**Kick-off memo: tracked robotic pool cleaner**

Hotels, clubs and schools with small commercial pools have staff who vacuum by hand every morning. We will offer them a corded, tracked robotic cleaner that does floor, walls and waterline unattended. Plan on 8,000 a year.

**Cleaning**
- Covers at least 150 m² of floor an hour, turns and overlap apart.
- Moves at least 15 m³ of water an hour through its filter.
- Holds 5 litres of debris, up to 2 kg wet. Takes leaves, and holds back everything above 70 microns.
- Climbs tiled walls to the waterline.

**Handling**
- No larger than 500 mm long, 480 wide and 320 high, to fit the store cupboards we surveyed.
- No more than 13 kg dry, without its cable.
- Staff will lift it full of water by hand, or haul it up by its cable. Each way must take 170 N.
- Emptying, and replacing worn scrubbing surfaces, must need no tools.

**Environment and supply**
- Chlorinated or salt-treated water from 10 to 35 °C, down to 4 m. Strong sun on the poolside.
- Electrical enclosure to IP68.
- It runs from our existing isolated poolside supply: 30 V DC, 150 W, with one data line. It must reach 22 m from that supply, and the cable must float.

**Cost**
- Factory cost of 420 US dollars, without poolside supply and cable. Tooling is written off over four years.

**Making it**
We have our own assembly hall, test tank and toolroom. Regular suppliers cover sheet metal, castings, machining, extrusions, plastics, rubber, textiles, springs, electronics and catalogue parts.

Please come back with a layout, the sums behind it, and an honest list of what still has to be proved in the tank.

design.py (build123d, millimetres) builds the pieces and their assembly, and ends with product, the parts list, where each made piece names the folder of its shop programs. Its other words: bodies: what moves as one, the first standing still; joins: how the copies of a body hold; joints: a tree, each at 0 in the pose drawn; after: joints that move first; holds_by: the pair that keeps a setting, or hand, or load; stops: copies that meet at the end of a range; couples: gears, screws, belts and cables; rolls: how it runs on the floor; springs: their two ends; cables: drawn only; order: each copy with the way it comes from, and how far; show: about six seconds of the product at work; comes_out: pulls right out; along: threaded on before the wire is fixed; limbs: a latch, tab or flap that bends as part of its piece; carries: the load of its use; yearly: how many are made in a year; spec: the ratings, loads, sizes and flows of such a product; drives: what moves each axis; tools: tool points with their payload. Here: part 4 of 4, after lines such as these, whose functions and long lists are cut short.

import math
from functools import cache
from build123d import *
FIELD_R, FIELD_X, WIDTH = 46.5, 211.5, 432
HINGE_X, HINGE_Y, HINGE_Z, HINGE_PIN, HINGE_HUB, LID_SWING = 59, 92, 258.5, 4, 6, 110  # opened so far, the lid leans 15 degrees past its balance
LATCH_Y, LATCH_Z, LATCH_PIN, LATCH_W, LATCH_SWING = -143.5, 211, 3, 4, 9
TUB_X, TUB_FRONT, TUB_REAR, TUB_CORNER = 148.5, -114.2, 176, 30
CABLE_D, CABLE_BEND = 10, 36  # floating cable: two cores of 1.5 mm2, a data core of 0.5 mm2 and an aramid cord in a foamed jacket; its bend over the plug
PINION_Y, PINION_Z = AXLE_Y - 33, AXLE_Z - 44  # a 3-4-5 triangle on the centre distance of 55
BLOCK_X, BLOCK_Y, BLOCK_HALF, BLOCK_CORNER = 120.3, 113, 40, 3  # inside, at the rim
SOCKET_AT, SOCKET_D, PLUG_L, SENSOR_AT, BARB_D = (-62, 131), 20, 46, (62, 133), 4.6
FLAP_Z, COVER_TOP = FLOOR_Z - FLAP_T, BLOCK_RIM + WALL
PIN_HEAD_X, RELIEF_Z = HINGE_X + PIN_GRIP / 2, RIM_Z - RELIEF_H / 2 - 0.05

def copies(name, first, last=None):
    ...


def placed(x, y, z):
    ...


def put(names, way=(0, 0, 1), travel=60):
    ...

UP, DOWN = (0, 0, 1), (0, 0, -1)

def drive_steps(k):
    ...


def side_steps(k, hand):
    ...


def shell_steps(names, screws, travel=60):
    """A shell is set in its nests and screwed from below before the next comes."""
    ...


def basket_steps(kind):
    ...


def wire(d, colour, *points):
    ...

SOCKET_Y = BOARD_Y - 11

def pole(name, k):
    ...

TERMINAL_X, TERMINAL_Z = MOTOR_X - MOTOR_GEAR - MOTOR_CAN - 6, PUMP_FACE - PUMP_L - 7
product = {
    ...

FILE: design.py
    # 30 V, 5 A from the poolside box: three-core cable, bend relief, plug, socket on the motor block, J1, 6.3 A fuse. The box cuts it on a stop, an overload or lost data.
    # 30 V rail: two reversing bridges feed the track motors by J2 and J3, pulsed to 24 V and limited to 0.95 A (0.76 A of the rail each); a MOSFET switches the pump motor on J4,
    # which takes 2.8 A at work and 3.2 A at most. In all 3.8 A at work, and 4.8 A with every motor at its limit (4.2 and 4.9 A at the 27 V that the long cable leaves).
    # The controller reads each motor's current, and so finds a stall or a wall. The track motors' plugs are JST VH; the pump's is a JST NV of wider pitch, so neither fits the other's socket.
    # 5 V, 0.1 A from a step-down module: the MOSFET's gate driver and a 3.3 V regulator for controller, gyro (it holds lanes and turns), compass (read with the motors off) and, by J5, the depth and temperature sensor.
    # The leads from the motor cover lie in loops, so that they are plugged in with the cover held 80 above the housing.
    "cables": [
        wire(CABLE_D, "blue", ((*SOCKET_AT, COVER_TOP + PLUG_L), UP), ((*SOCKET_AT, RELIEF_Z - CABLE_BEND), UP), ((SOCKET_AT[0], SOCKET_AT[1] + CABLE_BEND, RELIEF_Z), (0, 1, 0)),
             ((SOCKET_AT[0], TUB_REAR + 28, RELIEF_Z), (0, 1, 0))),
        *(wire(2, colour, ((SOCKET_AT[0] + 2.4 * (k - 1), SOCKET_AT[1], COVER_TOP - 18), DOWN), ((-76, 144, 57 - 2.4 * k), (-1, 0.3, 0)), ((-102, 146, 60 - 2.4 * k), (-1, 0, 0)), ((-114, 133, 64 - 2.4 * k), (0, -1, 0)),
               ((-100, SOCKET_Y - 2, 62 + 2.4 * k), (1, 0, 0)), pole("supply", k)) for k, colour in enumerate(("red", "black", "white"))),
        wire(1.6, "red", ((TERMINAL_X, PINION_Y - 11.8, PINION_Z), (-1, 0, 0)), ((2, PINION_Y, 58), (0, 1, 0)), ((12, 118, 60), (1, 0.3, 0)), pole("left motor", 1)),
        wire(1.6, "black", ((TERMINAL_X, PINION_Y + 11.8, PINION_Z), (-1, 0, 0)), ((5, 116, 54), (0.5, 1, 0)), pole("left motor", 0)),
        wire(1.6, "red", ((-TERMINAL_X, PINION_Y, PINION_Z + 11.8), (1, 0, 0)), ((-3, 108, 63), (0, 1, 0)), ((-25, 118, 62), (-1, 0, 0)), pole("right motor", 0)),
        wire(1.6, "black", ((-TERMINAL_X, PINION_Y, PINION_Z - 11.8), (1, 0, 0)), ((-3, 106, 50), (0, 1, 0.3)), ((-22, 116, 56), (-1, 0, 0)), pole("right motor", 1)),
        *(wire(2, colour, ((x, BLOCK_Y + 18, TERMINAL_Z), DOWN), ((x + 12, 144, 56 + 2.4 * k), (1, 0.3, 0)), ((38, 147, 56 + 2.4 * k), (1, 0, 0)), ((48, 137, 60 + 2.4 * k), (0, -1, 0)),
               ((36, 126, 63 + 2.4 * k), (-1, 0, 0)), ((-8, 125, 65 - 2.4 * k), (-1, 0, 0)), pole("pump", k)) for k, (x, colour) in enumerate(((-15, "red"), (15, "black")))),
        wire(3, "grey", ((*SENSOR_AT, COVER_TOP - 12), DOWN), ((74, 143, 56), (1, 0.3, 0)), ((92, 145, 56), (1, 0, 0)), ((104, 133, 57), (0, -1, 0)), ((90, 120, 58), (-1, 0, 0)), ((76, 121, 57), (-1, 0, 0)), pole("sensor", 1.5))],
    "order": [
        {"put": ["Chassis-1"]}, put("Inlet seal-1", UP, 180),
        put(copies("Rear roller", 1, 2), (0, 1, 0), 30), put("Roller pin-1", (1, 0, 0), 30), put("Roller pin-2", (-1, 0, 0), 30),
        put(copies("Drain flap", 1, 2), DOWN, 20), put(copies("Clamp strip", 1, 2), DOWN, 20), put(copies("Small screw", 1, 4), DOWN, 30),
        {"group": "motor block", "steps": [
            {"put": ["Motor housing-1"]}, *drive_steps(1), *drive_steps(2), put("Control board-1"), put(copies("Board screw", 1, 3)), put("Desiccant pack-1"), put("Housing O-ring-1", UP, 20),
            {"group": "pump", "steps": [{"put": ["Motor cover-1"]}, {"group": "cap", "steps": [{"put": ["Pump cap-1"]}, put("Cap O-ring-1", UP, 20)]}, put("@cap", DOWN, 100), put("Heat pad-1", DOWN, 90),
                                        put(["Pump motor-1", "Pump motor shaft-1"], DOWN, 130), put(copies("Long screw", 31, 34), DOWN, 90), put("Pump seal-1"),
                                        put(["Cable socket-1", "Depth sensor-1"], UP, 30), put(["Socket nut-1", "Sensor nut-1"], DOWN, 30)]},
            put("@pump", UP, 40), put(copies("Long screw", 1, 12), UP, 30), put("Impeller-1", UP, 30), put("Shaft screw-3", UP, 30)]},
        {"put": ["@motor block"], "path": [[0, 0, 28], [0, -20, 0], [0, 0, 160]]}, put(copies("Long screw", 13, 16), DOWN), put(copies("Float", 1, 2), UP, 160),
        put("Sensor tube-1", UP, 110), put("Cable plug-1", UP, 110), put("Bend relief-1", UP, 30),
        put("Handle-1", UP, 80), put(["Corner window-1", "Corner blank-1"], UP, 50), put(copies("Short screw", 1, 6), DOWN, 80),
        {"group": "top", "steps": [
            {"put": ["Deck-1"]},
            {"group": "canister", "steps": [
                *basket_steps("Fine"),
                {"group": "coarse basket", "steps": [*basket_steps("Coarse"), put("Inlet flap-1", UP, 160), put(copies("Clamp strip", 3, 4), UP, 160), put(copies("Small screw", 7, 10), UP, 160)]},
                put("@coarse basket", UP, 180), put("Canister cover-1", UP, 30)]},
            put("@canister", UP, 190),
            {"group": "lid", "steps": [
                {"put": ["Lid-1"]},
                {"group": "latch", "steps": [{"put": ["Latch bracket-1"]}, put("Latch spring-1", UP, 20), {"put": ["Latch button-1"], "path": [[0, 0, 14], [0, -30, 0]]}, put("Latch pin-1", (1, 0, 0), 50)]},
                put("@latch", DOWN), put(copies("Hinge arm", 1, 2), DOWN), put(copies("Small screw", 11, 16), DOWN, 40)]},
            {"put": ["@lid"], "path": [[0, -3.5, 0], [0, 0, 90]]}, put("Hinge pin-1", (1, 0, 0), 30), put("Hinge pin-2", (-1, 0, 0), 30), put(copies("Hinge clip", 1, 2), UP, 20),
            *shell_steps(["Left fender-1", "Right fender-1"], copies("Short screw", 7, 10), 150), *shell_steps("Rear shell-1", copies("Short screw", 11, 16)),
            *shell_steps(["Left pod-1", "Right pod-1"], copies("Short screw", 17, 20)), *shell_steps("Rear trim-1", copies("Small screw", 17, 18)),
            *shell_steps(["Left shoulder strip-1", "Right shoulder strip-1"], copies("Short screw", 21, 26)), *shell_steps("Rear panel-1", copies("Short screw", 27, 30)),
            put("Flow guide-1", DOWN, 70), put(copies("Short screw", 31, 34), DOWN, 30)]},
        put("@top", UP, 200), put(copies("Short screw", 35, 38), DOWN, 180),
        {"group": "brushes", "steps": [
            {"put": ["Centre support-1"]}, put("Brush spindle-1", (1, 0, 0)),
            *(step for k, hand, s in ((1, "Left", 1), (2, "Right", -1)) for step in (
                {"group": f"brush {k}", "steps": [{"put": [f"Brush core-{k}"]}, put(f"{hand} brush-1", (-s, 0, 0), 130), put(f"Brush cap-{k}", (-s, 0, 0), 30)]}, put(f"@brush {k}", (s, 0, 0), 40)))]},
        put("@brushes", DOWN, 100), put(copies("Small screw", 5, 6), DOWN, 30), *side_steps(1, "Left"), *side_steps(2, "Right")],
    "show": [{"move": {"inlet flap": 45}, "seconds": 0.2}, {"move": {"roll": 330, "impeller": 2880}, "seconds": 2.5, "steady": True}, {"move": {"roll": 0, "impeller": 5760}, "seconds": 1.8, "steady": True},
             {"move": {"latch": LATCH_SWING, "inlet flap": 0}, "seconds": 0.3}, {"move": {"lid": LID_SWING}, "seconds": 1}, {"move": {"canister": 150}, "seconds": 1}],
    "carries": [{"on": ["Coarse filter-1"], "newtons": 20}],
    "spec": {"size": [WIDTH, None, None], "grams": 11800, "volts": 30, "watts": 150, "ip": 68,  # that of the motor block and the socket; all else is flooded
             "loads": [{"on": "Handle-1", "newtons": 170, "way": [0, -1, 0], "at": placed(0, -200, 160)},  # lifted by its handle, full of water
                       {"on": "Bend relief-1", "newtons": 170, "way": [0, 1, 0]}]},  # or hauled up by its cable
}
